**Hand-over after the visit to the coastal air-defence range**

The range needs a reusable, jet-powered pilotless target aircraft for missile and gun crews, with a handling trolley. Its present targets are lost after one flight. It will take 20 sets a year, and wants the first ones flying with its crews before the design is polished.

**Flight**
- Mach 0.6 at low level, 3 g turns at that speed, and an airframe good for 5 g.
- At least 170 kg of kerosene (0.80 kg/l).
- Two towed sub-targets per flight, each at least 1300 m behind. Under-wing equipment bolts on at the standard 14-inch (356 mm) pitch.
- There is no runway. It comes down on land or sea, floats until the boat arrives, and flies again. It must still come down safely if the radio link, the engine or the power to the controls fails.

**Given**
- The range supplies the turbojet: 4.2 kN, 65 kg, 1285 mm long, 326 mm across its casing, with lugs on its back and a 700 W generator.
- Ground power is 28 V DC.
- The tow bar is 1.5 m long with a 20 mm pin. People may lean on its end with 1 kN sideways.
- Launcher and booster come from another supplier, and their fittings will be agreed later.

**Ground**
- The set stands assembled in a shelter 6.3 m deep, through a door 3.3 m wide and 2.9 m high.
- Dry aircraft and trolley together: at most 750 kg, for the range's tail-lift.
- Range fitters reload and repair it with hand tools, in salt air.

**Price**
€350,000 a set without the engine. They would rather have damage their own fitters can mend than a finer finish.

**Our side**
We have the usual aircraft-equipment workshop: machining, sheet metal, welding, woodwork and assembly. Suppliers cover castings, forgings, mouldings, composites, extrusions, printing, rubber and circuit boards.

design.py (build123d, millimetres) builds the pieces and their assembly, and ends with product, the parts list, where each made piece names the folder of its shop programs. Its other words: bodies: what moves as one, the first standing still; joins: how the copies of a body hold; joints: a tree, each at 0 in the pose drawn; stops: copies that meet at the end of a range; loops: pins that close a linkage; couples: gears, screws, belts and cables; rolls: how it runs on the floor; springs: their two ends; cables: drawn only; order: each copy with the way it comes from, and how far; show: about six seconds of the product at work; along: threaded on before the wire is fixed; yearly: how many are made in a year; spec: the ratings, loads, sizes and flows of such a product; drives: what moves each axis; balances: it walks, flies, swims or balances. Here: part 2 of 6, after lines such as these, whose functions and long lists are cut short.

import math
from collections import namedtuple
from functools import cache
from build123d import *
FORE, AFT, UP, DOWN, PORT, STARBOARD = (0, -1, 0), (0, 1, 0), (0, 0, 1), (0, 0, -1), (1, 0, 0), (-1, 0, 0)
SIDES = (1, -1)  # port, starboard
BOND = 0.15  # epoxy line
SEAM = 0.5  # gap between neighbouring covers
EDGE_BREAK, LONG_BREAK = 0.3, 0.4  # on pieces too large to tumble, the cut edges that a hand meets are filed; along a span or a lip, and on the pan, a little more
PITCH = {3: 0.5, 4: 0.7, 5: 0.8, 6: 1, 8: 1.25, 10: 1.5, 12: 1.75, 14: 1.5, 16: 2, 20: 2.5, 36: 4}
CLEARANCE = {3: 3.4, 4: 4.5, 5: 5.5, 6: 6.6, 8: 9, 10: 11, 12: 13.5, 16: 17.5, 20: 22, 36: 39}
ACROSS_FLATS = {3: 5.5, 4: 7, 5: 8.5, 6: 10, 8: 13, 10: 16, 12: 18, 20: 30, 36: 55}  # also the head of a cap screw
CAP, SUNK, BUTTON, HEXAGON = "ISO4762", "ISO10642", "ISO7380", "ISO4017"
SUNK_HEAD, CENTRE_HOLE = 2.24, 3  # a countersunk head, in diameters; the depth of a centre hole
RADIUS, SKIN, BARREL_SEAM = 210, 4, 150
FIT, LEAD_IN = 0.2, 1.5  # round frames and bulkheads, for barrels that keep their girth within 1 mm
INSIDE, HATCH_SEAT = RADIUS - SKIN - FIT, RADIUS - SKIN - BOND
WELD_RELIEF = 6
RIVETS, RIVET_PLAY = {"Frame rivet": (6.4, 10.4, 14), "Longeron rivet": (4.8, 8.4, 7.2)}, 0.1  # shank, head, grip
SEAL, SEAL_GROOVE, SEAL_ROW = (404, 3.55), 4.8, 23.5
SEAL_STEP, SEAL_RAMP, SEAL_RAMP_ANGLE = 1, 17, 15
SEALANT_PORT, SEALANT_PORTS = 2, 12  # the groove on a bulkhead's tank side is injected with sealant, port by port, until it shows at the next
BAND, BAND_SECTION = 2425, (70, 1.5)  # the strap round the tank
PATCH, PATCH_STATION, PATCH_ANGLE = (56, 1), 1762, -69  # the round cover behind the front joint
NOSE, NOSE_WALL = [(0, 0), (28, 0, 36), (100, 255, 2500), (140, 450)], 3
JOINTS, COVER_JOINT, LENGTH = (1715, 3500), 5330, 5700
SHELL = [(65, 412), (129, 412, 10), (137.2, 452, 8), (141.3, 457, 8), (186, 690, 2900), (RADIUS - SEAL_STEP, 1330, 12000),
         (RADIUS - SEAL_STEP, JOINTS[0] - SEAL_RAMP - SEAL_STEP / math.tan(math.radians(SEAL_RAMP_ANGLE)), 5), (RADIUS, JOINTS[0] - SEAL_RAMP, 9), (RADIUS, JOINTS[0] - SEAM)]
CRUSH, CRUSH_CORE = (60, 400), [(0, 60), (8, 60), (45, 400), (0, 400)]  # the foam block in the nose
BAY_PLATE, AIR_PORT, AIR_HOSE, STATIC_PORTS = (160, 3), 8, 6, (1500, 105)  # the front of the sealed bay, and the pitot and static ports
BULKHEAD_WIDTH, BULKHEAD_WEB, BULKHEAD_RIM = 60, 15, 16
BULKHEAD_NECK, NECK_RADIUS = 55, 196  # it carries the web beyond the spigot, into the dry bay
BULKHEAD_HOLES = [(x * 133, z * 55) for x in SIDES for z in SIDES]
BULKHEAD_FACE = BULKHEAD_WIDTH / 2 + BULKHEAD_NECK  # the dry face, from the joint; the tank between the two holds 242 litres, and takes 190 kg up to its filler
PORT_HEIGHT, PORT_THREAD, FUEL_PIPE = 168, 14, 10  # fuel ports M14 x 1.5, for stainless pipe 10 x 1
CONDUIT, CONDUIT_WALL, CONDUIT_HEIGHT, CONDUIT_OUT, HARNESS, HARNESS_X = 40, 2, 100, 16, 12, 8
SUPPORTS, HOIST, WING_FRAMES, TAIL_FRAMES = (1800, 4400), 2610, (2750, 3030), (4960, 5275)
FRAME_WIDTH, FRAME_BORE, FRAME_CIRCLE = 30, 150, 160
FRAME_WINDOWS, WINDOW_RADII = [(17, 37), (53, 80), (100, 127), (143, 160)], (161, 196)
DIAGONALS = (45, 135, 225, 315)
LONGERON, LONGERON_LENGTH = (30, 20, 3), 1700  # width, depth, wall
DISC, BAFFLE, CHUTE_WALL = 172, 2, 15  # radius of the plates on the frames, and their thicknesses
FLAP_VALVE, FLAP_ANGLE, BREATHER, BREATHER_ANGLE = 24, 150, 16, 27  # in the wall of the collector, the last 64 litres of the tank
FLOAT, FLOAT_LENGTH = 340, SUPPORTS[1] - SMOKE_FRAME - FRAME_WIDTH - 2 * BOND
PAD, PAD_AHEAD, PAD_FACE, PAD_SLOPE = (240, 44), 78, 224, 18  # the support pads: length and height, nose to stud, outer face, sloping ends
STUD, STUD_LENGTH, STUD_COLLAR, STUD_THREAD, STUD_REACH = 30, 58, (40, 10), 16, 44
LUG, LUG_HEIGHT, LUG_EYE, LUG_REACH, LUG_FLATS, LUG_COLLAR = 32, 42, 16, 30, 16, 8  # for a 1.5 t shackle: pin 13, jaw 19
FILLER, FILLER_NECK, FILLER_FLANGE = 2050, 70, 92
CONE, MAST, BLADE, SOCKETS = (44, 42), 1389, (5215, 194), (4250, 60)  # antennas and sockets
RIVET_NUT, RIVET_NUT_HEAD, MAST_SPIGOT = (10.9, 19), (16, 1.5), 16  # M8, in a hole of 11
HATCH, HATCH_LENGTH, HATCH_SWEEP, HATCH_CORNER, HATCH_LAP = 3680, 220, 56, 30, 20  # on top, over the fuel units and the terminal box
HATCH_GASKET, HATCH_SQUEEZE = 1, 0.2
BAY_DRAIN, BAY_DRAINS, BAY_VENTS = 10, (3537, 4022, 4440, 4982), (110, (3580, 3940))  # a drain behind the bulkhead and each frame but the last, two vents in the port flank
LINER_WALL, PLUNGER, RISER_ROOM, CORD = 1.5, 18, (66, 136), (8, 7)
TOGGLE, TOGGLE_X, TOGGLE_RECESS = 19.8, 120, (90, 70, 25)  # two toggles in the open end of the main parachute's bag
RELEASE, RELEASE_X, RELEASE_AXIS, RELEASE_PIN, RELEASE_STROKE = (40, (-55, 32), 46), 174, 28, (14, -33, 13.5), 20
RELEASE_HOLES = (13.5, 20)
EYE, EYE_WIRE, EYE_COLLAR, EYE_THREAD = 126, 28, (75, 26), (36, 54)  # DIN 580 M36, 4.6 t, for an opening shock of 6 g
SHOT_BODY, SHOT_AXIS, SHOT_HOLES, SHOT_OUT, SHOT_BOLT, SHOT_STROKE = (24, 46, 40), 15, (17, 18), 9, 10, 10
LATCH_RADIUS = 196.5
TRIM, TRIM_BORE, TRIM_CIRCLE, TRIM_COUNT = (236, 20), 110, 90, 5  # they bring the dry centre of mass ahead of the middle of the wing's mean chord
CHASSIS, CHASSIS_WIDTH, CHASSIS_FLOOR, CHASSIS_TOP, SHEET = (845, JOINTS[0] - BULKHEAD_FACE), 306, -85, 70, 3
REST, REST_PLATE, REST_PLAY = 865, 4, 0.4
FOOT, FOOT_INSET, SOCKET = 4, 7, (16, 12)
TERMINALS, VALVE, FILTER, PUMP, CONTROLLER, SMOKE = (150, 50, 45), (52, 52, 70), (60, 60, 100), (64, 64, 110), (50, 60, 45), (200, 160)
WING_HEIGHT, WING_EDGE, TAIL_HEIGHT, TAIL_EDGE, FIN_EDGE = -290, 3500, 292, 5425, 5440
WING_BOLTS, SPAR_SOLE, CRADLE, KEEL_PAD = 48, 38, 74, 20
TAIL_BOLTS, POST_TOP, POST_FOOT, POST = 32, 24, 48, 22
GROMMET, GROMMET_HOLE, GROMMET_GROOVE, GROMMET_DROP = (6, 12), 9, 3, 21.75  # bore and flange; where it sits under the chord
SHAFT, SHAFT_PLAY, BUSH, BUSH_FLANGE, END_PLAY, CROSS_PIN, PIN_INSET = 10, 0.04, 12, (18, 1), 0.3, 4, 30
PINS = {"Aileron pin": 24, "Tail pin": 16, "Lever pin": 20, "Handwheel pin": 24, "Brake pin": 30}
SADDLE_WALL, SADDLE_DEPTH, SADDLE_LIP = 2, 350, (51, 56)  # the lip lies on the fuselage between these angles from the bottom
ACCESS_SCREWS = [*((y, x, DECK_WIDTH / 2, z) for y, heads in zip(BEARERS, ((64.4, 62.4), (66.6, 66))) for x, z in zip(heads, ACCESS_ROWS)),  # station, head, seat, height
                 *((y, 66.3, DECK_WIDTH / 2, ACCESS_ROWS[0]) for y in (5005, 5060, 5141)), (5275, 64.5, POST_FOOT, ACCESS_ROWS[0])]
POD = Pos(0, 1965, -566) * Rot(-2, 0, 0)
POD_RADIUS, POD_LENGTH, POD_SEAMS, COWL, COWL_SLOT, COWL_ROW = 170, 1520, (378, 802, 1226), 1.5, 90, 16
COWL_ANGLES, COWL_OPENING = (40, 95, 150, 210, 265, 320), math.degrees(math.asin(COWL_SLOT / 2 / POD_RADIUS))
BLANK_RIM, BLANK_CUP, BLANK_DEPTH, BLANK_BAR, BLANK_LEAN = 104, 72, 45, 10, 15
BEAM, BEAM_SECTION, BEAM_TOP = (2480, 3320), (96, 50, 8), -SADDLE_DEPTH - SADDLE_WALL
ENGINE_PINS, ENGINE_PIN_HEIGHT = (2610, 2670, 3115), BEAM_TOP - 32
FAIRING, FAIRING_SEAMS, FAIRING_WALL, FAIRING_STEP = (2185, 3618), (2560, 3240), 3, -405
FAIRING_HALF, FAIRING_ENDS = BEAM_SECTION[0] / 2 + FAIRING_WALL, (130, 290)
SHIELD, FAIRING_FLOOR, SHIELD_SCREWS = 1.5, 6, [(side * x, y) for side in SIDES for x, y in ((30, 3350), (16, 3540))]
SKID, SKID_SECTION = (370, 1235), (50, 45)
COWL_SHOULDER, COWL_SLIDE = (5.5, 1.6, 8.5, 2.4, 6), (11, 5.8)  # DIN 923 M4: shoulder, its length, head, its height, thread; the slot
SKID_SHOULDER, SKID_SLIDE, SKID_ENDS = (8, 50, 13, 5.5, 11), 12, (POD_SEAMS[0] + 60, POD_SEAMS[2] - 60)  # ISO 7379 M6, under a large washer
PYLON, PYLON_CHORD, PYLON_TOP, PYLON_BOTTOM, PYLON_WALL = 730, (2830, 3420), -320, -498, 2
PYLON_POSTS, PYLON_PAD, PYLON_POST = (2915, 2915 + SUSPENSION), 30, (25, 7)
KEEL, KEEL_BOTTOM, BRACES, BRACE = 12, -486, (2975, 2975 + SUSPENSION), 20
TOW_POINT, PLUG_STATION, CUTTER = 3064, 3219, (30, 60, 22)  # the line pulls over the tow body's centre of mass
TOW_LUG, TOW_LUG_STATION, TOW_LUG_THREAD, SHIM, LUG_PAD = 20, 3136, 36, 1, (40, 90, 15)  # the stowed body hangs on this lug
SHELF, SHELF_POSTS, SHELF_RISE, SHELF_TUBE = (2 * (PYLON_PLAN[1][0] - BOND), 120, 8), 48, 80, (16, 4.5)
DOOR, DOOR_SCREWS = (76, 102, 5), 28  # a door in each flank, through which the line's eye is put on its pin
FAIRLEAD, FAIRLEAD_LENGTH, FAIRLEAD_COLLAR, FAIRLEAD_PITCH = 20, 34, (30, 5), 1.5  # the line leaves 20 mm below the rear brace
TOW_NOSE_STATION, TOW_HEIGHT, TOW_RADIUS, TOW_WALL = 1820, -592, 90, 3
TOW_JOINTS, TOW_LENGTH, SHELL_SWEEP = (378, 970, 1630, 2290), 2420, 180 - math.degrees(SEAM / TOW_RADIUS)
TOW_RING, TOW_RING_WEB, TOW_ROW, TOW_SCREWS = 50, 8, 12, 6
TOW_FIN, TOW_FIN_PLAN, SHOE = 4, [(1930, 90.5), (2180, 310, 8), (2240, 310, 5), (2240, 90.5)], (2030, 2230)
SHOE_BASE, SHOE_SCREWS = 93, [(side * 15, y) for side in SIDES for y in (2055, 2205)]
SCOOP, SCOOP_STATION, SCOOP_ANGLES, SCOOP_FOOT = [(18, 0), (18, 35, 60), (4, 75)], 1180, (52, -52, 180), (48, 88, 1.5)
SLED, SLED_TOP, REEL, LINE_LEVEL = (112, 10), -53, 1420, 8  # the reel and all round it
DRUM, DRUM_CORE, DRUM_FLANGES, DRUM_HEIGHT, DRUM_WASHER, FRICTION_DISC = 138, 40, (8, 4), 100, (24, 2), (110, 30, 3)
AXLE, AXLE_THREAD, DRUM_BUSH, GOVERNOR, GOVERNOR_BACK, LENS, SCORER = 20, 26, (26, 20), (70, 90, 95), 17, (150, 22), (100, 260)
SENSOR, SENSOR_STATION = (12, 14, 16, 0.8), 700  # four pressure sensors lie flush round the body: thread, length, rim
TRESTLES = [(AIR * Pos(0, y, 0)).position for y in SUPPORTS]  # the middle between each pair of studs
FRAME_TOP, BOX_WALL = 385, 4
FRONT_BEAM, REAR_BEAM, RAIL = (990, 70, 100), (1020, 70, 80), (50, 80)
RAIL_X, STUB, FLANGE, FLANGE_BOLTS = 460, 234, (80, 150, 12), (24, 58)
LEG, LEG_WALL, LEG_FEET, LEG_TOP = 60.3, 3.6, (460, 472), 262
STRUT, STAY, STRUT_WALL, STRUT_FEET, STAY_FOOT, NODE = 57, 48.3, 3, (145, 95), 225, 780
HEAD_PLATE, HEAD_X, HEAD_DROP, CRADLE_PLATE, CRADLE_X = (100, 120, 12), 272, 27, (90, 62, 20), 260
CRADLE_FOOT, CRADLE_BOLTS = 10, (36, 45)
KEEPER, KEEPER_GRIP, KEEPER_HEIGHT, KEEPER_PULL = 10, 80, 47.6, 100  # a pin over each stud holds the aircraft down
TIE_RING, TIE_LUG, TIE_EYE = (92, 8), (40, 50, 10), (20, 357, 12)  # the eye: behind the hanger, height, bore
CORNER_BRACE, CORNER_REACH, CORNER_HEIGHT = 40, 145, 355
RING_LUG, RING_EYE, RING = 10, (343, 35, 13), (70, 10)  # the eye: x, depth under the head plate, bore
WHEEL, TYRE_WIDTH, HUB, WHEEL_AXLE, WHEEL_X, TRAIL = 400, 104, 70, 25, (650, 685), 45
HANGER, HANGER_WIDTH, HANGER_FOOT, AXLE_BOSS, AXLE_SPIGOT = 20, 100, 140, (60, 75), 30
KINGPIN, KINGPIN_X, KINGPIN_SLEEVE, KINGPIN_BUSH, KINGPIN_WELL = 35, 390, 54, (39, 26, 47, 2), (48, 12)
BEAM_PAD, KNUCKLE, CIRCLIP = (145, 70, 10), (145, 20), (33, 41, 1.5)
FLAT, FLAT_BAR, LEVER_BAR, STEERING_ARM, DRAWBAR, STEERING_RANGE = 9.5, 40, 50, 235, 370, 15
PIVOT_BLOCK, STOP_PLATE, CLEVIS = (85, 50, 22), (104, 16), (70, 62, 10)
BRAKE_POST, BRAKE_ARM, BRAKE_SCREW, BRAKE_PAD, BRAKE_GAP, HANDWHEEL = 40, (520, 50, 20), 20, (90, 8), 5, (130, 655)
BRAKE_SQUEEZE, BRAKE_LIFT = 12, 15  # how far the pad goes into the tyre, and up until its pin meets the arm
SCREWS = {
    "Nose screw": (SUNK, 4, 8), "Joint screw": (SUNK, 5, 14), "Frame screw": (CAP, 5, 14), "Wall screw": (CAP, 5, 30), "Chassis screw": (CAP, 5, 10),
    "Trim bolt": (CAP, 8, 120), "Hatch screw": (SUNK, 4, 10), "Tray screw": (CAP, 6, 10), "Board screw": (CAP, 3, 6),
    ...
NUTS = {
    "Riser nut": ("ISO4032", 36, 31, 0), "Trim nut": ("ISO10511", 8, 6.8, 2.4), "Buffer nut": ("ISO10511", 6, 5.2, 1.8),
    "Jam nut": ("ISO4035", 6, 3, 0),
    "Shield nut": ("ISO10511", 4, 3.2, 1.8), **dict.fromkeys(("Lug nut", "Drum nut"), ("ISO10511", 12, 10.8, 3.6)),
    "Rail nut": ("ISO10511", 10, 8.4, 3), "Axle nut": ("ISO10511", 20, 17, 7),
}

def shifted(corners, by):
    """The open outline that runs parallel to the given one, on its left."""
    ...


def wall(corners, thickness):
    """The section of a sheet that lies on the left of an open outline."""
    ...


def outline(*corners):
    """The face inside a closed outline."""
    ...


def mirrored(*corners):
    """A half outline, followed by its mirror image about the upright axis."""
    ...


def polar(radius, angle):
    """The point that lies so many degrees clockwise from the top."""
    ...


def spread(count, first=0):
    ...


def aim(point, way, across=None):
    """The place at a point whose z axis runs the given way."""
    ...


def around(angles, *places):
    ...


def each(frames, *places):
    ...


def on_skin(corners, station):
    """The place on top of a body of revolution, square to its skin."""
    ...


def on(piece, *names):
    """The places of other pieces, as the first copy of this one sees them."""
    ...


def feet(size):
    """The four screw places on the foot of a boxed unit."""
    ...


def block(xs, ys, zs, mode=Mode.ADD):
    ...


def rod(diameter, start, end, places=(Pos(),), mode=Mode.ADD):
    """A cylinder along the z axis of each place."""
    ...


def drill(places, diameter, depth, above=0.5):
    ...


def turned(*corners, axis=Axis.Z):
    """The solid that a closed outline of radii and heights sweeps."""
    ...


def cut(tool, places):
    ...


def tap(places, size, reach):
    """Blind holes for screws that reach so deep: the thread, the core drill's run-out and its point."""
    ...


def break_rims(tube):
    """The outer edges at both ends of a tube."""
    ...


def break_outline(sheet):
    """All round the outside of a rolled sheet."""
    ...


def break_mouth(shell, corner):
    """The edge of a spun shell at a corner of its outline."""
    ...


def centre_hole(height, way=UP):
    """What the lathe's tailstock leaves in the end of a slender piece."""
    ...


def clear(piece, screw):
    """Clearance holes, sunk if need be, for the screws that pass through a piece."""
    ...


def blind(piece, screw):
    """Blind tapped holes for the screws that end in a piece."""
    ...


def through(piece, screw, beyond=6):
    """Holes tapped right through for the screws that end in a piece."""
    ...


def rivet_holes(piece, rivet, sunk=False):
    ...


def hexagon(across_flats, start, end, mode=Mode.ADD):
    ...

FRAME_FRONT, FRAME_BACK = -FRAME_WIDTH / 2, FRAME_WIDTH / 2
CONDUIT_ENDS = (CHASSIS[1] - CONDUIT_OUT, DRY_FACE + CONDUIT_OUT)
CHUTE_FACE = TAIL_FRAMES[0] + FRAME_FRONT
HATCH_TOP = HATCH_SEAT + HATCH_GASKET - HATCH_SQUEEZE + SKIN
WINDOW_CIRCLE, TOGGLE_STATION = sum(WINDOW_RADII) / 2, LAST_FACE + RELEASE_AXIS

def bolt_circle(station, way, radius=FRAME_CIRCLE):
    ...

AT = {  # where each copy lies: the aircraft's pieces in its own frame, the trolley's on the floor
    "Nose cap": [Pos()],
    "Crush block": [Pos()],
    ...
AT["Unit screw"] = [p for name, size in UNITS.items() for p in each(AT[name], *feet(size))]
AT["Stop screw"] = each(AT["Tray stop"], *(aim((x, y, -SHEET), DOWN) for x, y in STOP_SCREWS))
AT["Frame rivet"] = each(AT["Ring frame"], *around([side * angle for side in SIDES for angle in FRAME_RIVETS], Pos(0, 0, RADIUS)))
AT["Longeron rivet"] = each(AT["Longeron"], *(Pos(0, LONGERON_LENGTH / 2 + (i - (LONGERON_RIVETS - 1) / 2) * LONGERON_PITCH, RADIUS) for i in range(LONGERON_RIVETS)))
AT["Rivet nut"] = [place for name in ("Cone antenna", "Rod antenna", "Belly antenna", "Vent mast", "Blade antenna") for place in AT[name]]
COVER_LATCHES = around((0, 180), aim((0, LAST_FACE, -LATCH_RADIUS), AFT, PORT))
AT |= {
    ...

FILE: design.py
    "Access screw": [aim((side * x, y, z), (side, 0, 0)) for y, x, _, z in ACCESS_SCREWS for side in SIDES],
}

COWL_RING, SKID_SOLE = POD_RADIUS - COWL - 0.05, -POD_RADIUS - SKID_SECTION[1]
TOWS = [Pos(side * PYLON, TOW_NOSE_STATION, TOW_HEIGHT) for side in SIDES]
PYLONS = [Pos(side * PYLON, 0, 0) for side in SIDES]
KEEL_TOP, TOW_EYE = KEEL_BOTTOM + KEEL, TOW_POINT - TOW_NOSE_STATION
SHELF_TOP, DRUM_FOOT = KEEL_TOP + SHELF_RISE + SHELF[2], SLED_TOP + FRICTION_DISC[2]
RING_PLACES = [Pos(0, y, 0) * Rot(0, 0, 0 if i % 2 else 180) for i, y in enumerate(TOW_JOINTS)]
SLED_ENDS = (TOW_JOINTS[1] + TOW_RING / 2, TOW_JOINTS[2] - TOW_RING / 2)
SCORER_FOOT = TOW_JOINTS[0] - TOW_RING / 2 + TOW_RING_WEB
LUG_PLACES = each(TOWS, Pos(0, TOW_LUG_STATION - TOW_NOSE_STATION, 0))
SHOT_BOLTS = [*each(PYLONS, Pos(0, TOW_LUG_STATION + TOW_LUG / 2 + 1, KEEL_TOP) * Rot(0, 0, 180)), *COVER_LATCHES]


def flank(stations, x, z):
    return [aim((side * x, y, z), (side, 0, 0)) for side in SIDES for y in stations]


AT |= {
    "Engine beam": [Pos(0, BEAM[0], BEAM_TOP)],
    "Beam bolt": [aim((0, y, BEAM_TOP - BEAM_SECTION[2]), DOWN) for y in WING_FRAMES],
    "Engine screw": flank(ENGINE_PINS, BEAM_SECTION[0] / 2, ENGINE_PIN_HEIGHT),
    **dict.fromkeys(("Engine", "Engine rotor", "Intake cowl", "Middle cowl", "Rear cowl", "Skid"), [POD]),
    "Boat tail": [POD * Pos(0, POD_LENGTH, 0) * Rot(0, 0, 180)],
    **dict.fromkeys(("Intake blank", "Blank seal"), [POD * Rot(0, BLANK_LEAN, 0)]),
    "Intake screw": each([POD], *around(COWL_ANGLES, Pos(0, POD_SEAMS[0] - COWL_ROW, POD_RADIUS - SEAM))),
    "Cowl screw": each([POD], *around(COWL_ANGLES, *(Pos(0, y, POD_RADIUS) for y in (POD_SEAMS[1] - COWL_ROW, POD_SEAMS[1] + COWL_ROW, POD_SEAMS[2] + COWL_ROW)))),
    "Cowl slide screw": each([POD], *around(COWL_ANGLES, *(Pos(0, y, COWL_RING + COWL_SHOULDER[1]) for y in (POD_SEAMS[0] + COWL_ROW, POD_SEAMS[2] - COWL_ROW)))),
    "Skid screw": [POD * aim((0, POD_SEAMS[1] - COWL_ROW, SKID_SOLE), DOWN)],
    "Skid washer": each([POD], *(aim((0, y, SKID_SOLE), DOWN) for y in SKID_ENDS)),
    "Skid slide screw": each([POD], *(aim((0, y, SKID_SOLE - DRUM_WASHER[1] - 0.05), DOWN) for y in SKID_ENDS)),
    **dict.fromkeys(("Pylon nose fairing", "Pylon tail fairing", "Heat shield"), [Pos()]),
    "Port pylon panel": [Pos(FAIRING_HALF, FAIRING_SEAMS[0], BEAM_TOP)],
    "Starboard pylon panel": [Pos(-FAIRING_HALF, FAIRING_SEAMS[0], BEAM_TOP)],
    "Fairing screw": flank((2500, 2540, 2578, 2790, 3010, 3222, 3260, 3300), FAIRING_HALF, ENGINE_PIN_HEIGHT),
    "Shield screw": [aim((x, y, FAIRING_STEP - SHIELD), DOWN) for x, y in SHIELD_SCREWS],
    "Shield nut": [Pos(x, y, FAIRING_STEP + FAIRING_FLOOR) for x, y in SHIELD_SCREWS],
    "Pylon wrap": each(PYLONS, Pos(0, PYLON_CHORD[0], PYLON_BOTTOM)),
    "Pylon keel": each(PYLONS, Pos(0, PYLON_CHORD[0], KEEL_BOTTOM)),
    "Pylon post": each(PYLONS, *(Pos(0, y, KEEL_TOP) for y in PYLON_POSTS)),
    "Pylon bolt": each(PYLONS, *(aim((0, y, KEEL_BOTTOM), DOWN) for y in PYLON_POSTS)),
    "Sway brace": each(PYLONS, *(Pos(0, y, KEEL_BOTTOM) for y in BRACES)),
    "Brace screw": each(PYLONS, *(Pos(side * 8, y, KEEL_TOP) for y in BRACES for side in SIDES)),
    "Wire cutter": each(PYLONS, Pos(0, TOW_POINT, KEEL_TOP)),
    "Cutter screw": each(PYLONS, *(Pos(0, TOW_POINT + side * 22, KEEL_TOP + CUTTER[2]) for side in SIDES)),
    "Shelf post": each(PYLONS, *(Pos(0, TOW_POINT + side * SHELF_POSTS, KEEL_TOP) for side in SIDES)),
    "Shelf": each(PYLONS, Pos(0, TOW_POINT, SHELF_TOP)),
    "Shelf screw": each(PYLONS, *(Pos(0, TOW_POINT + side * SHELF_POSTS, SHELF_TOP) for side in SIDES)),
    **dict.fromkeys(("Tow bolt", "Tow spring"), each(PYLONS, Pos(0, TOW_POINT, SHELF_TOP))),
    "Tow clevis": each(PYLONS, aim((0, TOW_POINT, SHELF_TOP - SHELF[2]), DOWN, PORT)),
    "Pylon door": each(PYLONS, *(aim((side * SHELF[0] / 2, TOW_POINT, KEEL_BOTTOM + DOOR[1] / 2), (side, 0, 0), AFT) for side in SIDES)),
    "Door screw": each(PYLONS, *(place for z in (KEEL_BOTTOM + KEEL / 2, SHELF_TOP - SHELF[2] / 2)
                                 for place in flank((TOW_POINT - DOOR_SCREWS, TOW_POINT + DOOR_SCREWS), SHELF[0] / 2 + PYLON_WALL, z))),
    "Fairlead": each(PYLONS, aim((0, TOW_POINT, KEEL_BOTTOM), DOWN)),
    "Pylon socket": each(PYLONS, aim((0, PLUG_STATION, KEEL_BOTTOM), DOWN)),
    "Tow plug": each(TOWS, Pos(0, PLUG_STATION - TOW_NOSE_STATION, TOW_RADIUS)),
    "Lug pad": LUG_PLACES,
    "Lug shim": each(LUG_PLACES, Pos(0, 0, TOW_RADIUS)),
    "Tow lug": each(LUG_PLACES, Pos(0, 0, TOW_RADIUS + SHIM)),
    "Lug nut": each(LUG_PLACES, aim((0, 0, TOW_RADIUS - TOW_WALL - LUG_PAD[2]), DOWN)),
    "Tow nose": TOWS,
    "Tow tail cap": each(TOWS, Pos(0, TOW_LENGTH, 0) * Rot(0, 0, 180)),
    "Tow front tube": each(TOWS, Pos(0, TOW_JOINTS[0], 0)),
    "Tow rear tube": each(TOWS, Pos(0, TOW_JOINTS[2], 0)),
    "Tow upper shell": each(TOWS, Pos(0, TOW_JOINTS[1] + SEAM, 0)),
    "Tow lower shell": each(TOWS, Pos(0, TOW_JOINTS[1] + SEAM, 0) * Rot(0, 180, 0)),
    "Tow ring": each(TOWS, *RING_PLACES),
    "Tow screw": each(each(TOWS, *RING_PLACES), *around(spread(TOW_SCREWS, 0), Pos(0, TOW_ROW, TOW_RADIUS))),
    "Tow fin": each(TOWS, *around(spread(4), Pos(0, SHOE[0], 0))),
    "Tow fin shoe": each(TOWS, *around(spread(4), Pos(0, SHOE[0], 0))),
    "Shoe screw": each(TOWS, *(Rot(0, turn, 0) * Pos(x, y, SHOE_BASE) for turn in spread(4) for x, y in SHOE_SCREWS)),
    "Radar lens": each(TOWS, aim((0, TOW_JOINTS[0] - TOW_RING / 2, 0), FORE)),
    "Scoring unit": each(TOWS, aim((0, SCORER_FOOT, 0), AFT)),
    "Scoring sensor": each(TOWS, *around(DIAGONALS, Pos(0, SENSOR_STATION, TOW_RADIUS))),
    "Reel sled": each(TOWS, Pos(0, REEL, SLED_TOP)),
    "Sled screw": each(each(TOWS, *RING_PLACES[1:3]), *(aim((side * 32, TOW_RING / 2 - TOW_RING_WEB, SLED_TOP - SLED[1] / 2), FORE) for side in SIDES)),
    **dict.fromkeys(("Drum axle", "Friction disc"), each(TOWS, Pos(0, REEL, SLED_TOP))),
    **dict.fromkeys(("Drum", "Tow line"), each(TOWS, Pos(0, REEL, DRUM_FOOT))),
    "Drum bush": each(TOWS, *(Pos(0, REEL, DRUM_FOOT + z) for z in (1, DRUM_HEIGHT - DRUM_BUSH[1] - 1))),
    "Drum nut": each(TOWS, aim((0, REEL, SLED_TOP - SLED[1]), DOWN)),
    "Drum washer": each(TOWS, Pos(0, REEL, DRUM_FOOT + DRUM_HEIGHT + END_PLAY)),
    "Hub screw": each(TOWS, Pos(0, REEL, DRUM_FOOT + DRUM_HEIGHT + END_PLAY + DRUM_WASHER[1])),
    "Governor": each(TOWS, Pos(0, TOW_EYE + GOVERNOR_BACK, SLED_TOP)),
    "Governor screw": each(each(TOWS, Pos(0, TOW_EYE + GOVERNOR_BACK, SLED_TOP)), *feet(GOVERNOR)),
    "Wire eye": each(PYLONS, aim((0, TOW_POINT, KEEL_BOTTOM - FAIRLEAD_LENGTH), DOWN)),
    "Tow eye": each(TOWS, Pos(0, TOW_EYE, TOW_RADIUS)),
    "Air scoop": each(TOWS, *around(SCOOP_ANGLES, Pos(0, SCOOP_STATION, 0))),
    **dict.fromkeys(("Latch body", "Latch bolt"), SHOT_BOLTS),
    "Latch screw": each(SHOT_BOLTS, *(Pos(side * SHOT_HOLES[0], -SHOT_HOLES[1], FOOT) for side in SIDES)),
}

FRONT, REAR = (Pos(0, trestle.Y, 0) for trestle in TRESTLES)
BOTH = [Rot(0, 0, turn) for turn in (0, 180)]  # port and starboard copies about a trestle's middle
RAIL_Z, BEAM_SOLE = FRAME_TOP - RAIL[1] / 2, FRAME_TOP - FRONT_BEAM[2]
HEADS = [trestle.Z - HEAD_DROP - CRADLE_FOOT - HEAD_PLATE[2] for trestle in TRESTLES]
SPLICES = (TRESTLES[0].Y + FRONT_BEAM[1] / 2 + STUB + FLANGE[2], TRESTLES[1].Y - REAR_BEAM[1] / 2 - STUB - FLANGE[2])
KNUCKLE_TOP = BEAM_SOLE - BEAM_PAD[2] - KINGPIN_BUSH[3]
KNUCKLE_SOLE, HANGER_X = KNUCKLE_TOP - KNUCKLE[1], (FRONT_BEAM[0] / 2, REAR_BEAM[0] / 2 + HANGER)
KINGPINS = [FRONT * Pos(side * KINGPIN_X, 0, 0) for side in SIDES]
AXLES = [aim((side * x, trestle.Y + trail, WHEEL / 2), (side, 0, 0), UP) for trestle, x, trail in zip(TRESTLES, HANGER_X, (TRAIL, 0)) for side in SIDES]
HUB_START = WHEEL_X[0] - HANGER_X[0] - HUB + 10
BRAKE_POST_X = HANGER_X[1] - 4
BRAKES = [REAR * Pos(side * WHEEL_X[1], 0, 0) for side in SIDES]


def leg_point(trestle, height):
    """The point on the port leg's axis at a height."""
    return Vector(LEG_FEET[trestle] + (LEG_TOP - LEG_FEET[trestle]) * (height - FRAME_TOP) / (HEADS[trestle] - FRAME_TOP), 0, height)


PIPES = {"Front leg": (leg_point(0, FRAME_TOP), leg_point(0, HEADS[0])), "Rear leg": (leg_point(1, FRAME_TOP), leg_point(1, HEADS[1])),
         "Front strut": (Vector(STRUT_FEET[0], 0, FRAME_TOP), leg_point(0, NODE)), "Rear strut": (Vector(STRUT_FEET[1], 0, FRAME_TOP), leg_point(1, NODE)),
         "Port stay": (Vector(RAIL_X, STAY_FOOT, FRAME_TOP), leg_point(0, NODE)), "Starboard stay": (Vector(RAIL_X, -STAY_FOOT, FRAME_TOP), leg_point(0, NODE))}


def pipe_place(name):
    foot, head = PIPES[name]
    way = (head - foot).normalized()
    return aim(foot, way, Vector(UP) - way * way.Z)


AT |= {
    "Front beam": [FRONT * Pos(0, 0, BEAM_SOLE + FRONT_BEAM[2] / 2)],
    "Rear beam": [REAR * Pos(0, 0, RAIL_Z)],
    "Beam cap": each([FRONT], *each(BOTH, Pos(FRONT_BEAM[0] / 2, 0, BEAM_SOLE + FRONT_BEAM[2] / 2))),
    "Rail stub": [aim((side * RAIL_X, y + way * FLANGE[2], RAIL_Z), (0, way, 0), PORT) for y, way in zip(SPLICES, (-1, 1)) for side in SIDES],
    "Rail": [aim((side * RAIL_X, SPLICES[0] + FLANGE[2], RAIL_Z), AFT, PORT) for side in SIDES],
    "Rail flange": [aim((side * RAIL_X, y, RAIL_Z), (0, way * face, 0), PORT) for face in SIDES for y, way in zip(SPLICES, (-1, 1)) for side in SIDES],
    **{name: each([trestle], *each(BOTH, pipe_place(name))) for trestle, names in ((FRONT, ("Front leg", "Front strut")), (REAR, ("Rear leg", "Rear strut"))) for name in names},
    "Port stay": [FRONT * pipe_place("Port stay")],
    "Starboard stay": [FRONT * BOTH[1] * pipe_place("Starboard stay")],
    "Front gusset": each([FRONT], *BOTH),
    "Rear gusset": each([REAR], *BOTH),
    **{name: [trestle * turn * Pos(0, 0, head) * place for trestle, head in zip((FRONT, REAR), HEADS) for turn in BOTH] for name, place in (
        ("Head plate", Pos(HEAD_X, 0, 0)), ("Cradle plate", Pos(HEAD_X, 0, HEAD_PLATE[2])), ("Cradle", Pos(CRADLE_X, 0, HEAD_PLATE[2] + CRADLE_FOOT)), ("Ring lug", Pos()),
        ("Lifting ring", aim((RING_EYE[0], 0, -RING_EYE[1] - RING_EYE[2] / 2 + RING[1] / 2 + 0.45 - RING[0] / 2), PORT, UP)))},
    "Keeper pin": [trestle * aim((side * CRADLE_X, way * KEEPER_GRIP / 2, head + HEAD_PLATE[2] + CRADLE_FOOT + KEEPER_HEIGHT), (0, way, 0), PORT)
                   for trestle, head, way in zip((FRONT, REAR), HEADS, (-1, 1)) for side in SIDES],
    "Corner brace": [REAR * aim((side * (RAIL_X - RAIL[0] / 2 - CORNER_REACH), -REAR_BEAM[1] / 2, CORNER_HEIGHT), (side, -1, 0), (-side, -1, 0)) for side in SIDES],
    "Tie lug": [REAR * Pos(side * (HANGER_X[1] - HANGER / 2), HANGER_WIDTH / 2, TIE_EYE[1]) for side in SIDES],
    "Beam pad": each([FRONT], *each(BOTH, Pos(KINGPIN_X, 0, BEAM_SOLE))),
    "Kingpin sleeve": each(KINGPINS, Pos(0, 0, BEAM_SOLE - BEAM_PAD[2])),
    "Kingpin bush": each(KINGPINS, aim((0, 0, BEAM_SOLE - BEAM_PAD[2]), DOWN), Pos(0, 0, FRAME_TOP - KINGPIN_WELL[1])),
    "Kingpin": each(KINGPINS, Pos(0, 0, KNUCKLE_TOP)),
    "Kingpin circlip": each(KINGPINS, Pos(0, 0, FRAME_TOP - KINGPIN_WELL[1] + KINGPIN_BUSH[3] + END_PLAY)),
    "Knuckle plate": [KINGPINS[0] * Pos(0, 0, KNUCKLE_TOP), KINGPINS[1] * Pos(0, 0, KNUCKLE_SOLE) * Rot(0, 180, 0)],
    "Knuckle hanger": [FRONT * Pos(side * (HANGER_X[0] - HANGER / 2), TRAIL, WHEEL / 2) for side in SIDES],
    "Rear hanger": [REAR * Pos(side * (HANGER_X[1] - HANGER / 2), 0, WHEEL / 2) for side in SIDES],
    "Stub axle": AXLES,
    **dict.fromkeys(("Wheel bearing", "Wheel rim", "Tyre"), each(AXLES, Pos(0, 0, HUB_START))),
    "Axle washer": each(AXLES, Pos(0, 0, HUB_START + HUB)),
    "Axle nut": each(AXLES, Pos(0, 0, HUB_START + HUB + 3)),
    "Steering arm": each(KINGPINS, Pos(0, -STEERING_ARM, KNUCKLE_SOLE)),
    "Track rod": [FRONT * Pos(0, -STEERING_ARM, KNUCKLE_SOLE + FLAT)],
    "Steering lever": [FRONT * Pos(0, 0, KNUCKLE_SOLE)],
    "Pivot block": [FRONT * Pos(0, 0, BEAM_SOLE)],
    "Stop plate": [FRONT * Pos(0, -FRONT_BEAM[1] / 2, KNUCKLE_SOLE)],
    "Clevis cheek": [FRONT * Pos(side * (LEVER_BAR + CLEVIS[2]) / 2, -DRAWBAR, KNUCKLE_SOLE) for side in SIDES],

    "Shoulder screw": [FRONT * Pos(x, -STEERING_ARM, KNUCKLE_SOLE + FLAT) for x in (KINGPIN_X, -KINGPIN_X, 0)],
    "Pivot screw": [FRONT * aim((0, 0, BEAM_SOLE - PIVOT_BLOCK[2]), DOWN)],
    "Brake post": each([REAR], *each(BOTH, Pos(BRAKE_POST_X, 0, FRAME_TOP))),
    "Brake arm": each([REAR], *each(BOTH, Pos(WHEEL_X[1], 0, BRAKE_ARM[0]))),
    "Brake pad": each(BRAKES, Pos(0, 0, WHEEL + BRAKE_GAP)),
    "Brake screw": each(BRAKES, Pos(0, 0, WHEEL + BRAKE_GAP + BRAKE_PAD[1])),
    "Handwheel": each(BRAKES, Pos(0, 0, HANDWHEEL[1])),
    "Handwheel pin": each(BRAKES, aim((0, PINS["Handwheel pin"] / 2, HANDWHEEL[1] - 15), AFT, UP)),
    "Brake pin": each(BRAKES, aim((0, PINS["Brake pin"] / 2, BRAKE_ARM[0] - BRAKE_LIFT - CROSS_PIN / 2), AFT)),
}
AT["Tie ring"] = each(AT["Tie lug"], aim((0, TIE_EYE[0], (TIE_RING[1] - TIE_EYE[2] - TIE_RING[0]) / 2 + 0.35), AFT, UP))
AT["Cradle bolt"] = each(AT["Cradle plate"], *(Pos(x * CRADLE_BOLTS[0], y * CRADLE_BOLTS[1], CRADLE_FOOT) for x in SIDES for y in SIDES))
AT["Rail bolt"] = each(AT["Rail flange"][4:], *(Pos(x * FLANGE_BOLTS[0], y * FLANGE_BOLTS[1], FLANGE[2]) for x in SIDES for y in SIDES))
AT["Rail nut"] = each(AT["Rail bolt"], aim((0, 0, -2 * FLANGE[2]), DOWN, PORT))


# ---- Standard parts


@cache
def make_screw(name):
    standard, size, length = SCREWS[name]
    radius, tip = size / 2, [(0, -length), (0.4 * size, -length), (size / 2, 0.1 * size - length)]
    top, key = {CAP: (size, 0.8 * size), SUNK: (0, 0.6 * size), BUTTON: (0.55 * size, 0.6 * size), HEXAGON: (0, 0)}[standard]
    with BuildPart() as screw:
        if standard == CAP:
            head = ACROSS_FLATS[size] / 2
            add(turned(*tip, (radius, 0), (head, 0), (head, 0.9 * top), (head - 0.1 * top, top), (0, top)))
        elif standard == SUNK:
            add(turned(*tip, (radius, radius - SUNK_HEAD * radius), (SUNK_HEAD * radius, 0), (0, 0)))
        elif standard == BUTTON:
            add(turned(*tip, (radius, 0), (0.95 * size, 0), (0.86 * size, 0.4 * top), (0.4 * size, top), (0, top)))
        else:
            add(turned(*tip, (radius, 0), (0, 0)))
            hexagon(ACROSS_FLATS[size], 0, 0.64 * size)
        if key:
            hexagon(key, top - 0.45 * size, top, Mode.SUBTRACT)
    return screw.part


@cache
def make_nut(name):
    _, size, height, collar = NUTS[name]
    with BuildPart() as nut:
        hexagon(ACROSS_FLATS[size], 0, height)
        if collar:
            rod(0.92 * ACROSS_FLATS[size], height, height + collar)
        rod(size, 0, height + collar, mode=Mode.SUBTRACT)
    return nut.part


@cache
def make_rivet(name):
    """A blind rivet as set: it has swelled to fill its hole, and its stem is locked in."""
    shank, head, grip = RIVETS[name]
    radius, bulb = (shank + RIVET_PLAY) / 2, 0.7 * shank
    return turned((0, 0), (head / 2, 0), (radius, radius - head / 2), (radius, -grip), (bulb, -grip - 0.1), (bulb, -grip - 1.8), (radius, -grip - 3), (0, -grip - 3))


def slide_screw(size, shoulder, length, head, height, thread):
    with BuildPart() as screw:
        add(turned((0, -length - thread), (0.4 * size, -length - thread), (size / 2, 0.1 * size - length - thread), (size / 2, -length), (shoulder / 2, -length),
                   (shoulder / 2, 0), (head / 2, 0), (head / 2, height - 0.5), (head / 2 - 0.5, height), (0, height)))
    return screw.part


@cache
def make_cowl_slide_screw():
    head, height = COWL_SHOULDER[2:4]
    with BuildPart() as screw:
        add(slide_screw(4, *COWL_SHOULDER))
        block((-head, head), (-0.5, 0.5), (height / 2, height), Mode.SUBTRACT)
    return screw.part


@cache
def make_skid_slide_screw():
    with BuildPart() as screw:
        add(slide_screw(6, *SKID_SHOULDER))
        hexagon(4, SKID_SHOULDER[3] - 3.3, SKID_SHOULDER[3], Mode.SUBTRACT)
    return screw.part


def sleeve(bore, outside, start, end, flange=None, rim=0):
    """A washer, or a bush that may have a flange on its end."""
    with BuildPart() as ring:
        rod(outside, start, end)
        if flange:
            rod(flange, end, end + rim)
        rod(bore, start, end + rim, mode=Mode.SUBTRACT)
    return ring.part


def unit(size, can=False, ports=()):
    """A sealed box or can on a foot, with its sockets on top."""
    width, length, height = size
    with BuildPart() as case:
        if can:
            rod(min(width, length), 0, height)
        else:
            block((-width / 2, width / 2), (-length / 2, length / 2), (0, height))
        fillet(case.edges().filter_by(lambda e: e.center().Z > FOOT), 3)
        with BuildSketch():
            RectangleRounded(width, length + 4 * FOOT_INSET, 4)
        extrude(amount=FOOT)
        rod(SOCKET[0] - (2 if ports else 0), height, height + SOCKET[1], [Pos(*port) for port in ports or [(side * width / 4, 0) for side in SIDES]])
        drill(feet(size), CLEARANCE[5], FOOT)
    return case.part


# ---- Fuselage


def barrel(radius, thickness, length, seam=BARREL_SEAM):
    """A rolled tube along y; its seam lies so many degrees from the top."""
    axis = Rot(0, seam, 0) * aim((0, 0, 0), AFT, UP)
    with BuildPart() as tube:
        rod(2 * radius, 0, length, [axis])
        rod(2 * (radius - thickness), 0, length, [axis], Mode.SUBTRACT)
    return tube.part


def filling(corners, inset):
    """The solid that fills a shell of revolution, a little inside its outer skin."""
    inner = shifted(corners, inset)
    return turned(*inner, (0, inner[-1][1]), axis=Axis.Y)


@cache
def make_nose_cap():
    with BuildPart() as cap:
        revolve(wall(NOSE, NOSE_WALL), Axis.Y)
        break_mouth(cap, NOSE[-1])
        clear("Nose cap", "Nose screw")
        drill(on("Nose cap", "Air port")[:1], AIR_PORT, 2 * NOSE_WALL)
    return cap.part


@cache
def make_crush_block():
    with BuildPart() as foam:
        add(filling(NOSE, NOSE_WALL + BOND))
        block((-RADIUS, RADIUS), CRUSH, (-RADIUS, RADIUS), Mode.INTERSECT)
        add(turned(*CRUSH_CORE, axis=Axis.Y), mode=Mode.SUBTRACT)
    return foam.part


@cache
def make_forward_shell():
    with BuildPart() as shell:
        revolve(wall(SHELL, SKIN), Axis.Y)
        break_mouth(shell, SHELL[-1])
        through("Forward shell", "Nose screw", 2)
        clear("Forward shell", "Joint screw")
        clear("Forward shell", "Trim bolt")
        drill(on("Forward shell", "Rivet nut"), RIVET_NUT[0] + 0.1, 2 * SKIN)
        drill(on("Forward shell", "Air port")[1:], AIR_PORT, 2 * SKIN, SKIN)
    return shell.part


@cache
def make_bay_plate():
    """It closes the equipment bay in front; the pitot hose passes in a grommet, set in sealant."""
    return sleeve(GROMMET_HOLE, BAY_PLATE[0], 0, BAY_PLATE[1])


@cache
def make_air_port():
    radius = AIR_PORT / 2 - 0.05
    return turned((1.25, -22), (2.25, -22), (2.25, -10), (radius, -10), (radius, 0), (6, 0), (5, 1), (1.25, 1))


@cache
def make_trim_weight():
    """A hand reaches the nuts through its bore."""
    with BuildPart() as weight:
        with BuildSketch(Plane.XZ):
            Circle(TRIM[0] / 2)
            Circle(TRIM_BORE / 2, mode=Mode.SUBTRACT)
        extrude(amount=TRIM[1], dir=AFT)
        clear("Trim weight", "Trim bolt")
    return weight.part


@cache
def make_chassis_rest():
    """It is bonded in the forward shell, and slides over the free end of the chassis as the shell goes on."""
    half = CHASSIS_WIDTH / 2 + REST_PLAY
    with BuildPart() as rest:
        with BuildSketch(Plane.XZ):
            Circle(on_skin(SHELL, REST).position.Z - SKIN - BOND)
            Circle(FRAME_BORE, mode=Mode.SUBTRACT)
            add(outline(*mirrored((half, CHASSIS_FLOOR + 40), (half, CHASSIS_FLOOR - REST_PLAY, SHEET))), mode=Mode.SUBTRACT)
        extrude(amount=REST_PLATE, dir=AFT)
    return rest.part


@cache
def make_tank_barrel():
    """Bolts, studs and lug go in wet with sealant, and end in blind holes of the frames."""
    with BuildPart() as tank:
        add(barrel(RADIUS, SKIN, JOINTS[1] - JOINTS[0]))
        break_rims(tank)
        clear("Tank barrel", "Joint screw")
        clear("Tank barrel", "Wing bolt")
        drill(on("Tank barrel", "Support stud", "Hoist lug"), CLEARANCE[STUD_THREAD], STUD_REACH)
        drill([Pos(0, FILLER - JOINTS[0], RADIUS)], FILLER_NECK, 3 * SKIN)
        drill(around(spread(SEALANT_PORTS, 15), *(Pos(0, y, RADIUS) for y in (SEAL_ROW, JOINTS[1] - JOINTS[0] - SEAL_ROW))), SEALANT_PORT, 2 * SKIN)
        for rivet in RIVETS:
            rivet_holes("Tank barrel", rivet, True)
    return tank.part


BAND_SWEEP = 360 - 2 * (SADDLE_LIP[1] + 0.2)


@cache
def make_tank_band():
    """It runs over the top, from one lip of the saddle to the other."""
    width, thickness = BAND_SECTION
    with BuildPart() as band:
        with BuildSketch(Plane.XZ):
            Circle(RADIUS + BOND + thickness)
            Circle(RADIUS + BOND, mode=Mode.SUBTRACT)
            add(outline((0, 0), *(polar(3 * RADIUS, side * BAND_SWEEP / 2) for side in SIDES)), mode=Mode.SUBTRACT)
        extrude(amount=width, dir=AFT)
        break_outline(band)
    return band.part


PATCH_SWEEP = 2 * math.degrees(math.asin(PATCH[0] / 2 / (RADIUS + BOND + PATCH[1])))


@cache
def make_tank_patch():
    diameter, thickness = PATCH
    with BuildPart() as patch:
        add(barrel(RADIUS + BOND + thickness, thickness, diameter + 2, 180).moved(Pos(0, -diameter / 2 - 1, 0)))
        rod(diameter, 0, 2 * RADIUS, mode=Mode.INTERSECT)
    return patch.part


def hatch_sweep(grow):
    return HATCH_SWEEP + 2 * math.degrees(grow / RADIUS)


def hatch_patch(radius, thickness, grow):
    """A piece of rolled sheet with the hatch's outline, grown all round."""
    with BuildPart() as patch:
        with BuildSketch(Plane.XZ):
            add(outline((0, 0), *(polar(2 * RADIUS, side * hatch_sweep(grow) / 2) for side in SIDES)))
            Circle(radius, mode=Mode.INTERSECT)
            Circle(radius - thickness, mode=Mode.SUBTRACT)
        extrude(amount=HATCH_LENGTH / 2 + grow, both=True)
        fillet(patch.edges().sort_by(SortBy.LENGTH)[:4], HATCH_CORNER + min(grow, 0))
    return patch.part


@cache
def make_hatch_frame():
    with BuildPart() as frame:
        add(hatch_patch(HATCH_SEAT, SKIN, HATCH_LAP))
        add(hatch_patch(RADIUS, 3 * SKIN, -HATCH_LAP), mode=Mode.SUBTRACT)
        through("Hatch frame", "Hatch screw")
    return frame.part


@cache
def make_hatch_gasket():
    """Drawn at its free thickness; the cover squeezes it by a fifth."""
    with BuildPart() as gasket:
        add(hatch_patch(HATCH_SEAT + SKIN, SKIN, -SEAM))
        rod(2 * (HATCH_SEAT + HATCH_GASKET), -HATCH_LENGTH, HATCH_LENGTH, [aim((0, 0, 0), AFT, DOWN)], Mode.INTERSECT)
        add(hatch_patch(RADIUS, 3 * SKIN, -HATCH_LAP), mode=Mode.SUBTRACT)
        drill(on("Hatch gasket", "Hatch screw"), CLEARANCE[4], 2 * SKIN)
    return gasket.part


@cache
def make_hatch_cover():
    with BuildPart() as cover:
        add(hatch_patch(HATCH_TOP, SKIN, -SEAM))
        break_outline(cover)
        clear("Hatch cover", "Hatch screw")
    return cover.part


@cache
def make_rear_barrel():
    with BuildPart() as rear:
        add(barrel(RADIUS, SKIN, COVER_JOINT - JOINTS[1] - SEAM))
        break_rims(rear)
        cut(hatch_patch(RADIUS + SKIN, 3 * SKIN, 0), on("Rear barrel", "Hatch cover"))
        chamfer(rear.faces().sort_by(SortBy.AREA)[-1].inner_wires().edges(), EDGE_BREAK)
        clear("Rear barrel", "Joint screw")
        clear("Rear barrel", "Tail bolt")
        drill(on("Rear barrel", "Support stud"), CLEARANCE[STUD_THREAD], STUD_REACH)
        drill(on("Rear barrel", "Rivet nut"), RIVET_NUT[0] + 0.1, 2 * SKIN)
        drill(on("Rear barrel", "Cable gland", "Fuel union", "Ground socket"), 16, 2 * SKIN)  # M16 x 1.5
        through("Rear barrel", "Saddle screw", 2)
        angle, vents = BAY_VENTS
        drill([Rot(0, turn, 0) * Pos(0, y - JOINTS[1] - SEAM, RADIUS) for turn, stations in ((180, BAY_DRAINS), (angle, vents)) for y in stations], BAY_DRAIN, 2 * SKIN)
        for rivet in RIVETS:
            rivet_holes("Rear barrel", rivet, True)
    return rear.part


@cache
def make_bulkhead():
    """A cup that opens into the tank; its rim is the spigot of a fuselage joint."""
    edge, face, rim, land, step = BULKHEAD_WIDTH / 2, -BULKHEAD_FACE, INSIDE - BULKHEAD_RIM, INSIDE - SEAL_STEP, SEAM - SEAL_RAMP
    with BuildPart() as bulkhead:
        add(turned((0, face), (NECK_RADIUS - LEAD_IN, face), (NECK_RADIUS, face + LEAD_IN), (NECK_RADIUS, -edge),
                   (land - LEAD_IN, -edge), (land, LEAD_IN - edge), (land, step), (INSIDE, step + SEAL_STEP), (INSIDE, edge - LEAD_IN),
                   (INSIDE - LEAD_IN, edge), (rim, edge), (rim, face + BULKHEAD_WEB), (0, face + BULKHEAD_WEB), axis=Axis.Y))
        cut(sleeve(SEAL[0], 2 * RADIUS, -SEAL_GROOVE / 2, SEAL_GROOVE / 2), [aim((0, side * SEAL_ROW, 0), AFT) for side in SIDES])
        blind("Bulkhead", "Joint screw")
        tap([aim((x, face, z), FORE) for x, z in BULKHEAD_HOLES], 5, SCREWS["Chassis screw"][2] - SHEET)
        drill([aim((0, face, side * PORT_HEIGHT), FORE) for side in SIDES], PORT_THREAD, BULKHEAD_WEB)
        drill([aim((0, face, CONDUIT_HEIGHT), FORE)], CONDUIT + 2 * BOND, BULKHEAD_WEB)
    return bulkhead.part


@cache
def make_joint_seal():
    with BuildPart() as ring:
        Torus(sum(SEAL) / 2, SEAL[1] / 2)
    return ring.part


def longeron_notches():
    width, depth, _ = LONGERON
    with BuildSketch() as notches:
        with PolarLocations(INSIDE, len(DIAGONALS), DIAGONALS[0]):
            RectangleRounded(2 * (depth + BOND), width + 2 * BOND, 5.5)
    return notches.sketch


@cache
def make_ring_frame():
    """One frame serves all stations: studs at its sides, the wing below, the tail on top."""
    with BuildPart() as frame:
        with BuildSketch(Plane.XZ):
            Circle(INSIDE)
            Circle(FRAME_BORE, mode=Mode.SUBTRACT)
            with BuildSketch(Plane.XZ, mode=Mode.SUBTRACT) as windows:
                for first, last in FRAME_WINDOWS:
                    for side in SIDES:
                        add(outline((0, 0), polar(RADIUS, side * first), polar(RADIUS, side * last)))
                Circle(WINDOW_RADII[1], mode=Mode.INTERSECT)
                Circle(WINDOW_RADII[0], mode=Mode.SUBTRACT)
                fillet(windows.vertices(), 9)
            add(longeron_notches(), mode=Mode.SUBTRACT)
            with Locations(*(polar(INSIDE + WELD_RELIEF - LEAD_IN, BARREL_SEAM - turn) for turn in (0, 90))):
                Circle(WELD_RELIEF, mode=Mode.SUBTRACT)
        extrude(amount=FRAME_WIDTH / 2, both=True)
        add(turned((INSIDE - LEAD_IN - 1, FRAME_FRONT - 1), (INSIDE + 1, FRAME_FRONT - 1), (INSIDE + 1, FRAME_FRONT + LEAD_IN + 1), axis=Axis.Y), mode=Mode.SUBTRACT)
        drill([aim((RELEASE_X + x * RELEASE_HOLES[0], FRAME_BACK, z * RELEASE_HOLES[1]), AFT) for x in SIDES for z in SIDES], SCREWS["Release screw"][1], FRAME_WIDTH)
        rivet_holes("Ring frame", "Frame rivet")
        tap(around((90, -90), Pos(0, 0, PAD_FACE)), STUD_THREAD, STUD_REACH)
        tap([aim((side * WING_BOLTS, 0, WING_HEIGHT - SPAR_SOLE), DOWN) for side in SIDES], *SCREWS["Wing bolt"][1:])
        tap([Pos(x, 0, TAIL_HEIGHT + POST_TOP) for x in (-TAIL_BOLTS, 0, TAIL_BOLTS)], *SCREWS["Tail bolt"][1:])
        drill(bolt_circle(FRAME_BACK, AFT), 5, FRAME_WIDTH)
        drill([aim((x * SHOT_HOLES[0], FRAME_BACK, z * (LATCH_RADIUS - SHOT_HOLES[1])), AFT) for x in SIDES for z in SIDES], 5, FRAME_WIDTH)
    return frame.part


@cache
def make_longeron():
    width, depth, web = LONGERON
    with BuildPart() as longeron:
        with BuildSketch(Plane.XZ):
            with Locations((0, INSIDE)):
                RectangleRounded(width, 2 * depth, 5.5)
            Circle(INSIDE, mode=Mode.INTERSECT)
            with Locations((0, INSIDE - depth / 2)):
                RectangleRounded(width - 2 * web, depth - 2 * web, 2.5, mode=Mode.SUBTRACT)
        extrude(amount=LONGERON_LENGTH, dir=AFT)
        rivet_holes("Longeron", "Longeron rivet")
    return longeron.part


@cache
def make_baffle():
    with BuildPart() as baffle:
        with BuildSketch(Plane.XZ):
            Circle(DISC)
            with Locations((0, CONDUIT_HEIGHT)):
                Circle(CONDUIT / 2 + 2, mode=Mode.SUBTRACT)
            with Locations((0, 0), *(polar(CONDUIT_HEIGHT, angle) for angle in spread(6)[1:])):
                Circle(25, mode=Mode.SUBTRACT)
        extrude(amount=BAFFLE, dir=AFT)
        drill(bolt_circle(BAFFLE, AFT), CLEARANCE[5], BAFFLE)
    return baffle.part


@cache
def make_collector_wall():
    """Fuel passes it only aft, so that a descent leaves the pick-up covered. It is sealed all round, and the longerons are plugged here."""
    with BuildPart() as plate:
        with BuildSketch(Plane.XZ):
            Circle(INSIDE - LEAD_IN)
            add(longeron_notches(), mode=Mode.SUBTRACT)
            with Locations((0, CONDUIT_HEIGHT)):
                Circle(CONDUIT / 2 + 0.5, mode=Mode.SUBTRACT)
            with Locations(polar(WINDOW_CIRCLE, BREATHER_ANGLE)):
                Circle(BREATHER / 2 + 0.5, mode=Mode.SUBTRACT)
        extrude(amount=BAFFLE, dir=AFT)
        drill(on("Collector wall", "Flap valve"), FLAP_VALVE + 0.3, BAFFLE)
        drill(bolt_circle(BAFFLE, AFT), CLEARANCE[5], BAFFLE)
    return plate.part


@cache
def make_flap_valve():
    radius = FLAP_VALVE / 2
    return turned((radius - 2, -6), (radius, -6), (radius, 0), (radius + 4, 0), (radius + 4, 3), (radius, 3), (radius, 4), (0, 4), (0, 3), (radius - 2, 3))


@cache
def make_conduit():
    return sleeve(CONDUIT - 2 * CONDUIT_WALL, CONDUIT, 0, CONDUIT_ENDS[1] - CONDUIT_ENDS[0])


@cache
def make_conduit_bush():
    """It seals the two harnesses, so that no water comes from the tail into the equipment bay."""
    with BuildPart() as bush:
        rod(CONDUIT - 2 * CONDUIT_WALL, -12, 0)
        rod(CONDUIT, 0, 2)
        rod(HARNESS, -12, 2, [Pos(side * HARNESS_X, 0, 0) for side in SIDES], Mode.SUBTRACT)
    return bush.part


@cache
def make_support_pad():
    length, height = PAD
    with BuildPart() as pad:
        with BuildSketch(Plane.YZ):  # both ends are sawn at 45 degrees
            add(outline((-PAD_AHEAD, PAD_FACE - PAD_SLOPE), (length - PAD_AHEAD, PAD_FACE - PAD_SLOPE), (length - PAD_AHEAD - PAD_SLOPE, PAD_FACE), (PAD_SLOPE - PAD_AHEAD, PAD_FACE)))
        extrude(amount=height / 2, both=True)
        rod(2 * RADIUS, -length, length, [aim((0, 0, 0), AFT)], Mode.SUBTRACT)
        drill([Pos(0, 0, PAD_FACE)], CLEARANCE[STUD_THREAD], STUD_REACH)
    return pad.part


def threaded_end(size, length, pitch=None):
    """The outline of a male thread that hangs under a shoulder at z = 0, with its lead-in and relief."""
    pitch = pitch or PITCH[size]
    radius, root = size / 2, size / 2 - 0.75 * pitch
    return [(0, -length), (root, -length), (radius, 0.75 * pitch - length), (radius, -2 * pitch), (root, -2 * pitch), (root, 0)]


@cache
def make_support_stud():
    collar, width = STUD_COLLAR
    with BuildPart() as stud:
        add(turned(*threaded_end(STUD_THREAD, STUD_REACH), (STUD / 2, 0), (STUD / 2, STUD_LENGTH - width), (collar / 2, STUD_LENGTH - width),
                   (collar / 2, STUD_LENGTH - 1), (collar / 2 - 1, STUD_LENGTH), (0, STUD_LENGTH)))
        rod(9, -STUD, STUD, [aim((0, 0, 14), AFT)], Mode.SUBTRACT)  # for a tommy bar
        centre_hole(-STUD_REACH, DOWN)
    return stud.part


@cache
def make_hoist_lug():
    with BuildPart() as lug:
        add(turned(*threaded_end(STUD_THREAD, LUG_REACH), (LUG / 2, 0), (LUG / 2, LUG_HEIGHT, 6), (0, LUG_HEIGHT)))
        for side in SIDES:
            block((-LUG, LUG), (side * LUG_FLATS / 2, side * LUG), (LUG_COLLAR, LUG_HEIGHT), Mode.SUBTRACT)
        rod(LUG_EYE - 1, -LUG, LUG, [aim((0, 0, LUG_HEIGHT - LUG_EYE - 2), AFT)], Mode.SUBTRACT)
    return lug.part


@cache
def make_fuel_filler():
    with BuildPart() as filler:
        rod(FILLER_FLANGE, RADIUS - 20, RADIUS + SKIN)
        rod(2 * RADIUS + 3, -FILLER_FLANGE, FILLER_FLANGE, [aim((0, 0, 0), AFT)], Mode.INTERSECT)
        rod(2 * (RADIUS + BOND), -FILLER_FLANGE, FILLER_FLANGE, [aim((0, 0, 0), AFT)], Mode.SUBTRACT)
        rod(FILLER_NECK - 2 * BOND, RADIUS - 25, RADIUS - 2)
        add(sleeve(FILLER_NECK - 8, FILLER_NECK - 2 * BOND, RADIUS - 3, RADIUS - 1.5))
        rod(FILLER_NECK - 10, RADIUS - 2, RADIUS + 1)
        block((-4, 4), (-22, 22), (RADIUS - 5, RADIUS + SKIN), Mode.SUBTRACT)  # the cap's key slot
    return filler.part


@cache
def make_rivet_nut():
    (body, length), (head, height) = RIVET_NUT, RIVET_NUT_HEAD
    return turned((4, -length), (body / 2, -length), (body / 2, 0), (head / 2, 0), (head / 2, height), (4.5, height), (4.5, 8 - length), (4, 8 - length))


def stud_foot():
    """The hollow stud of an antenna or mast, in a recess for the head of its rivet nut; an antenna's own lead comes out of it."""
    rod(RIVET_NUT_HEAD[0] + 0.4, 0, RIVET_NUT_HEAD[1], mode=Mode.SUBTRACT)
    rod(8, -RIVET_NUT[1], RIVET_NUT_HEAD[1])


def cone_antenna():
    base, height = CONE
    with BuildPart() as cone:
        add(turned((0, 0), (base / 2, 0), (base / 2, 4), (5, height, 4), (0, height)))
        stud_foot()
    return cone.part


@cache
def make_cone_antenna():
    return cone_antenna()


@cache
def make_belly_antenna():
    return cone_antenna()


@cache
def make_rod_antenna():
    with BuildPart() as antenna:
        add(turned((0, 0), (15, 0), (15, 14), (6, 30, 10), (5, 62, 4), (0, 62)))
        stud_foot()
    return antenna.part


@cache
def make_vent_mast():
    with BuildPart() as mast:
        with BuildSketch():
            Ellipse(13, 42)
        with BuildSketch(Plane.XY.offset(46)):
            with Locations((0, 14)):
                Ellipse(9, 30)
        loft()
        rod(12, 0, 190, [aim((0, 0, 34), AFT)])
        stud_foot()
        rod(6.5, -RIVET_NUT[1] - MAST_SPIGOT, -RIVET_NUT[1])
        rod(4, -RIVET_NUT[1] - MAST_SPIGOT, 34, mode=Mode.SUBTRACT)
        rod(8, -3, 190, [aim((0, 0, 34), AFT)], Mode.SUBTRACT)
    return mast.part


@cache
def make_blade_antenna():
    with BuildPart() as blade:
        with BuildSketch():
            Ellipse(22, 60)
        with BuildSketch(Plane.XY.offset(125)):
            with Locations((0, 30)):
                Ellipse(14, 35)
        loft()
        stud_foot()
    return blade.part


@cache
def make_ground_socket():
    return turned((0, -12), (8, -12), (8, 0), (20, 0), (20, 5), (14, 5), (14, 20, 3), (0, 20))


@cache
def make_cable_gland():
    with BuildPart() as gland:
        add(turned((5, -8), (8, -8), (8, 0), (7.6, 0), (7.6, 5.5), (10.6, 5.5), (10.6, 19), (7.6, 25), (5, 25)))
        hexagon(19, 0, 3.5)
        rod(10, 0, 3.5, mode=Mode.SUBTRACT)
    return gland.part


@cache
def make_fuel_union():
    with BuildPart() as union:
        rod(16, -26, 14)
        hexagon(22, 0, 5)
        hexagon(19, 10, 24)
        rod(FUEL_PIPE, -26, 24, mode=Mode.SUBTRACT)
    return union.part


@cache
def make_port_plug():
    with BuildPart() as plug:
        rod(PORT_THREAD, -12, 0)
        rod(19, 0, 3)
        hexagon(6, -4, 3, Mode.SUBTRACT)
    return plug.part


@cache
def make_hose_fitting():
    """The pick-up hose sits on its inner tail, the fuel pipe in its nut."""
    with BuildPart() as fitting:
        rod(9, -34, -10)
        rod(PORT_THREAD, -10, 14)
        hexagon(19, 0, 6)
        hexagon(19, 14, 28)
        rod(7, -34, 28, mode=Mode.SUBTRACT)
    return fitting.part


@cache
def make_vent_valve():
    with BuildPart() as valve:
        rod(PORT_THREAD, -10, 0)
        hexagon(24, 0, 14)
        rod(7.5, 14, 28)
        rod(5.5, -10, 28, mode=Mode.SUBTRACT)
    return valve.part


@cache
def make_float():
    with BuildPart() as foam:
        rod(FLOAT, 0, FLOAT_LENGTH)
    return foam.part


@cache
def make_smoke_unit():
    diameter, height = SMOKE
    with BuildPart() as smoke:
        add(turned((0, 0), (diameter / 2, 0), (diameter / 2, height, 25), (SOCKET[0] / 2, height), (SOCKET[0] / 2, height + SOCKET[1]), (0, height + SOCKET[1])))
        with BuildSketch():
            RectangleRounded(1.53 * FRAME_CIRCLE, 1.53 * FRAME_CIRCLE, 9)
        extrude(amount=FOOT)
        clear("Smoke unit", "Frame screw")
    return smoke.part


@cache
def make_parachute_wall():
    """It lies ahead of its frame, so that the riser pulls it against the frame."""
    with BuildPart() as plate:
        rod(2 * DISC, 0, CHUTE_WALL, [aim((0, 0, 0), AFT)])
        clear("Parachute wall", "Wall screw")
        drill(on("Parachute wall", "Riser eye"), CLEARANCE[EYE_THREAD[0]], CHUTE_WALL)
    return plate.part


@cache
def make_riser_eye():
    (size, length), (collar, height) = EYE_THREAD, EYE_COLLAR
    with BuildPart() as eye:
        rod(size, -length, 0)
        chamfer(eye.faces().sort_by(Axis.Z)[0].edges(), 0.6 * PITCH[size])
        rod(collar, 0, 0.45 * height)
        with Locations((0, 0, 0.45 * height)):
            Cone(0.49 * collar, 0.28 * EYE_WIRE, 0.55 * height, align=(Align.CENTER, Align.CENTER, Align.MIN))
        with Locations(Pos(0, 0, EYE / 2) * Rot(90, 0, 0)):
            Torus((EYE - EYE_WIRE) / 2, EYE_WIRE / 2)
    return eye.part


@cache
def make_riser():
    """It is hitched to the eye through the empty liner, lies in a channel of the bag, and meets the canopy's toggle at the open end."""
    (width, thickness), side = CORD, TOGGLE_X + 18
    eye, toggle = (0, EYE - EYE_WIRE / 2), (-TOGGLE_X, TOGGLE_STATION - CHUTE_FACE)
    with BuildPart() as strop:
        with BuildSketch(Plane.XZ):
            add(wall([(0, eye[1] + thickness / 2), (-side, eye[1] + thickness / 2, 8), (-side, toggle[1] - 30, 20), toggle], thickness))
            for centre, bore in ((eye, EYE_WIRE + 0.6), (toggle, TOGGLE + 0.4)):
                with Locations(centre):
                    Circle(bore / 2 + thickness)
                    Circle(bore / 2, mode=Mode.SUBTRACT)
        extrude(amount=width / 2, both=True)
    return strop.part
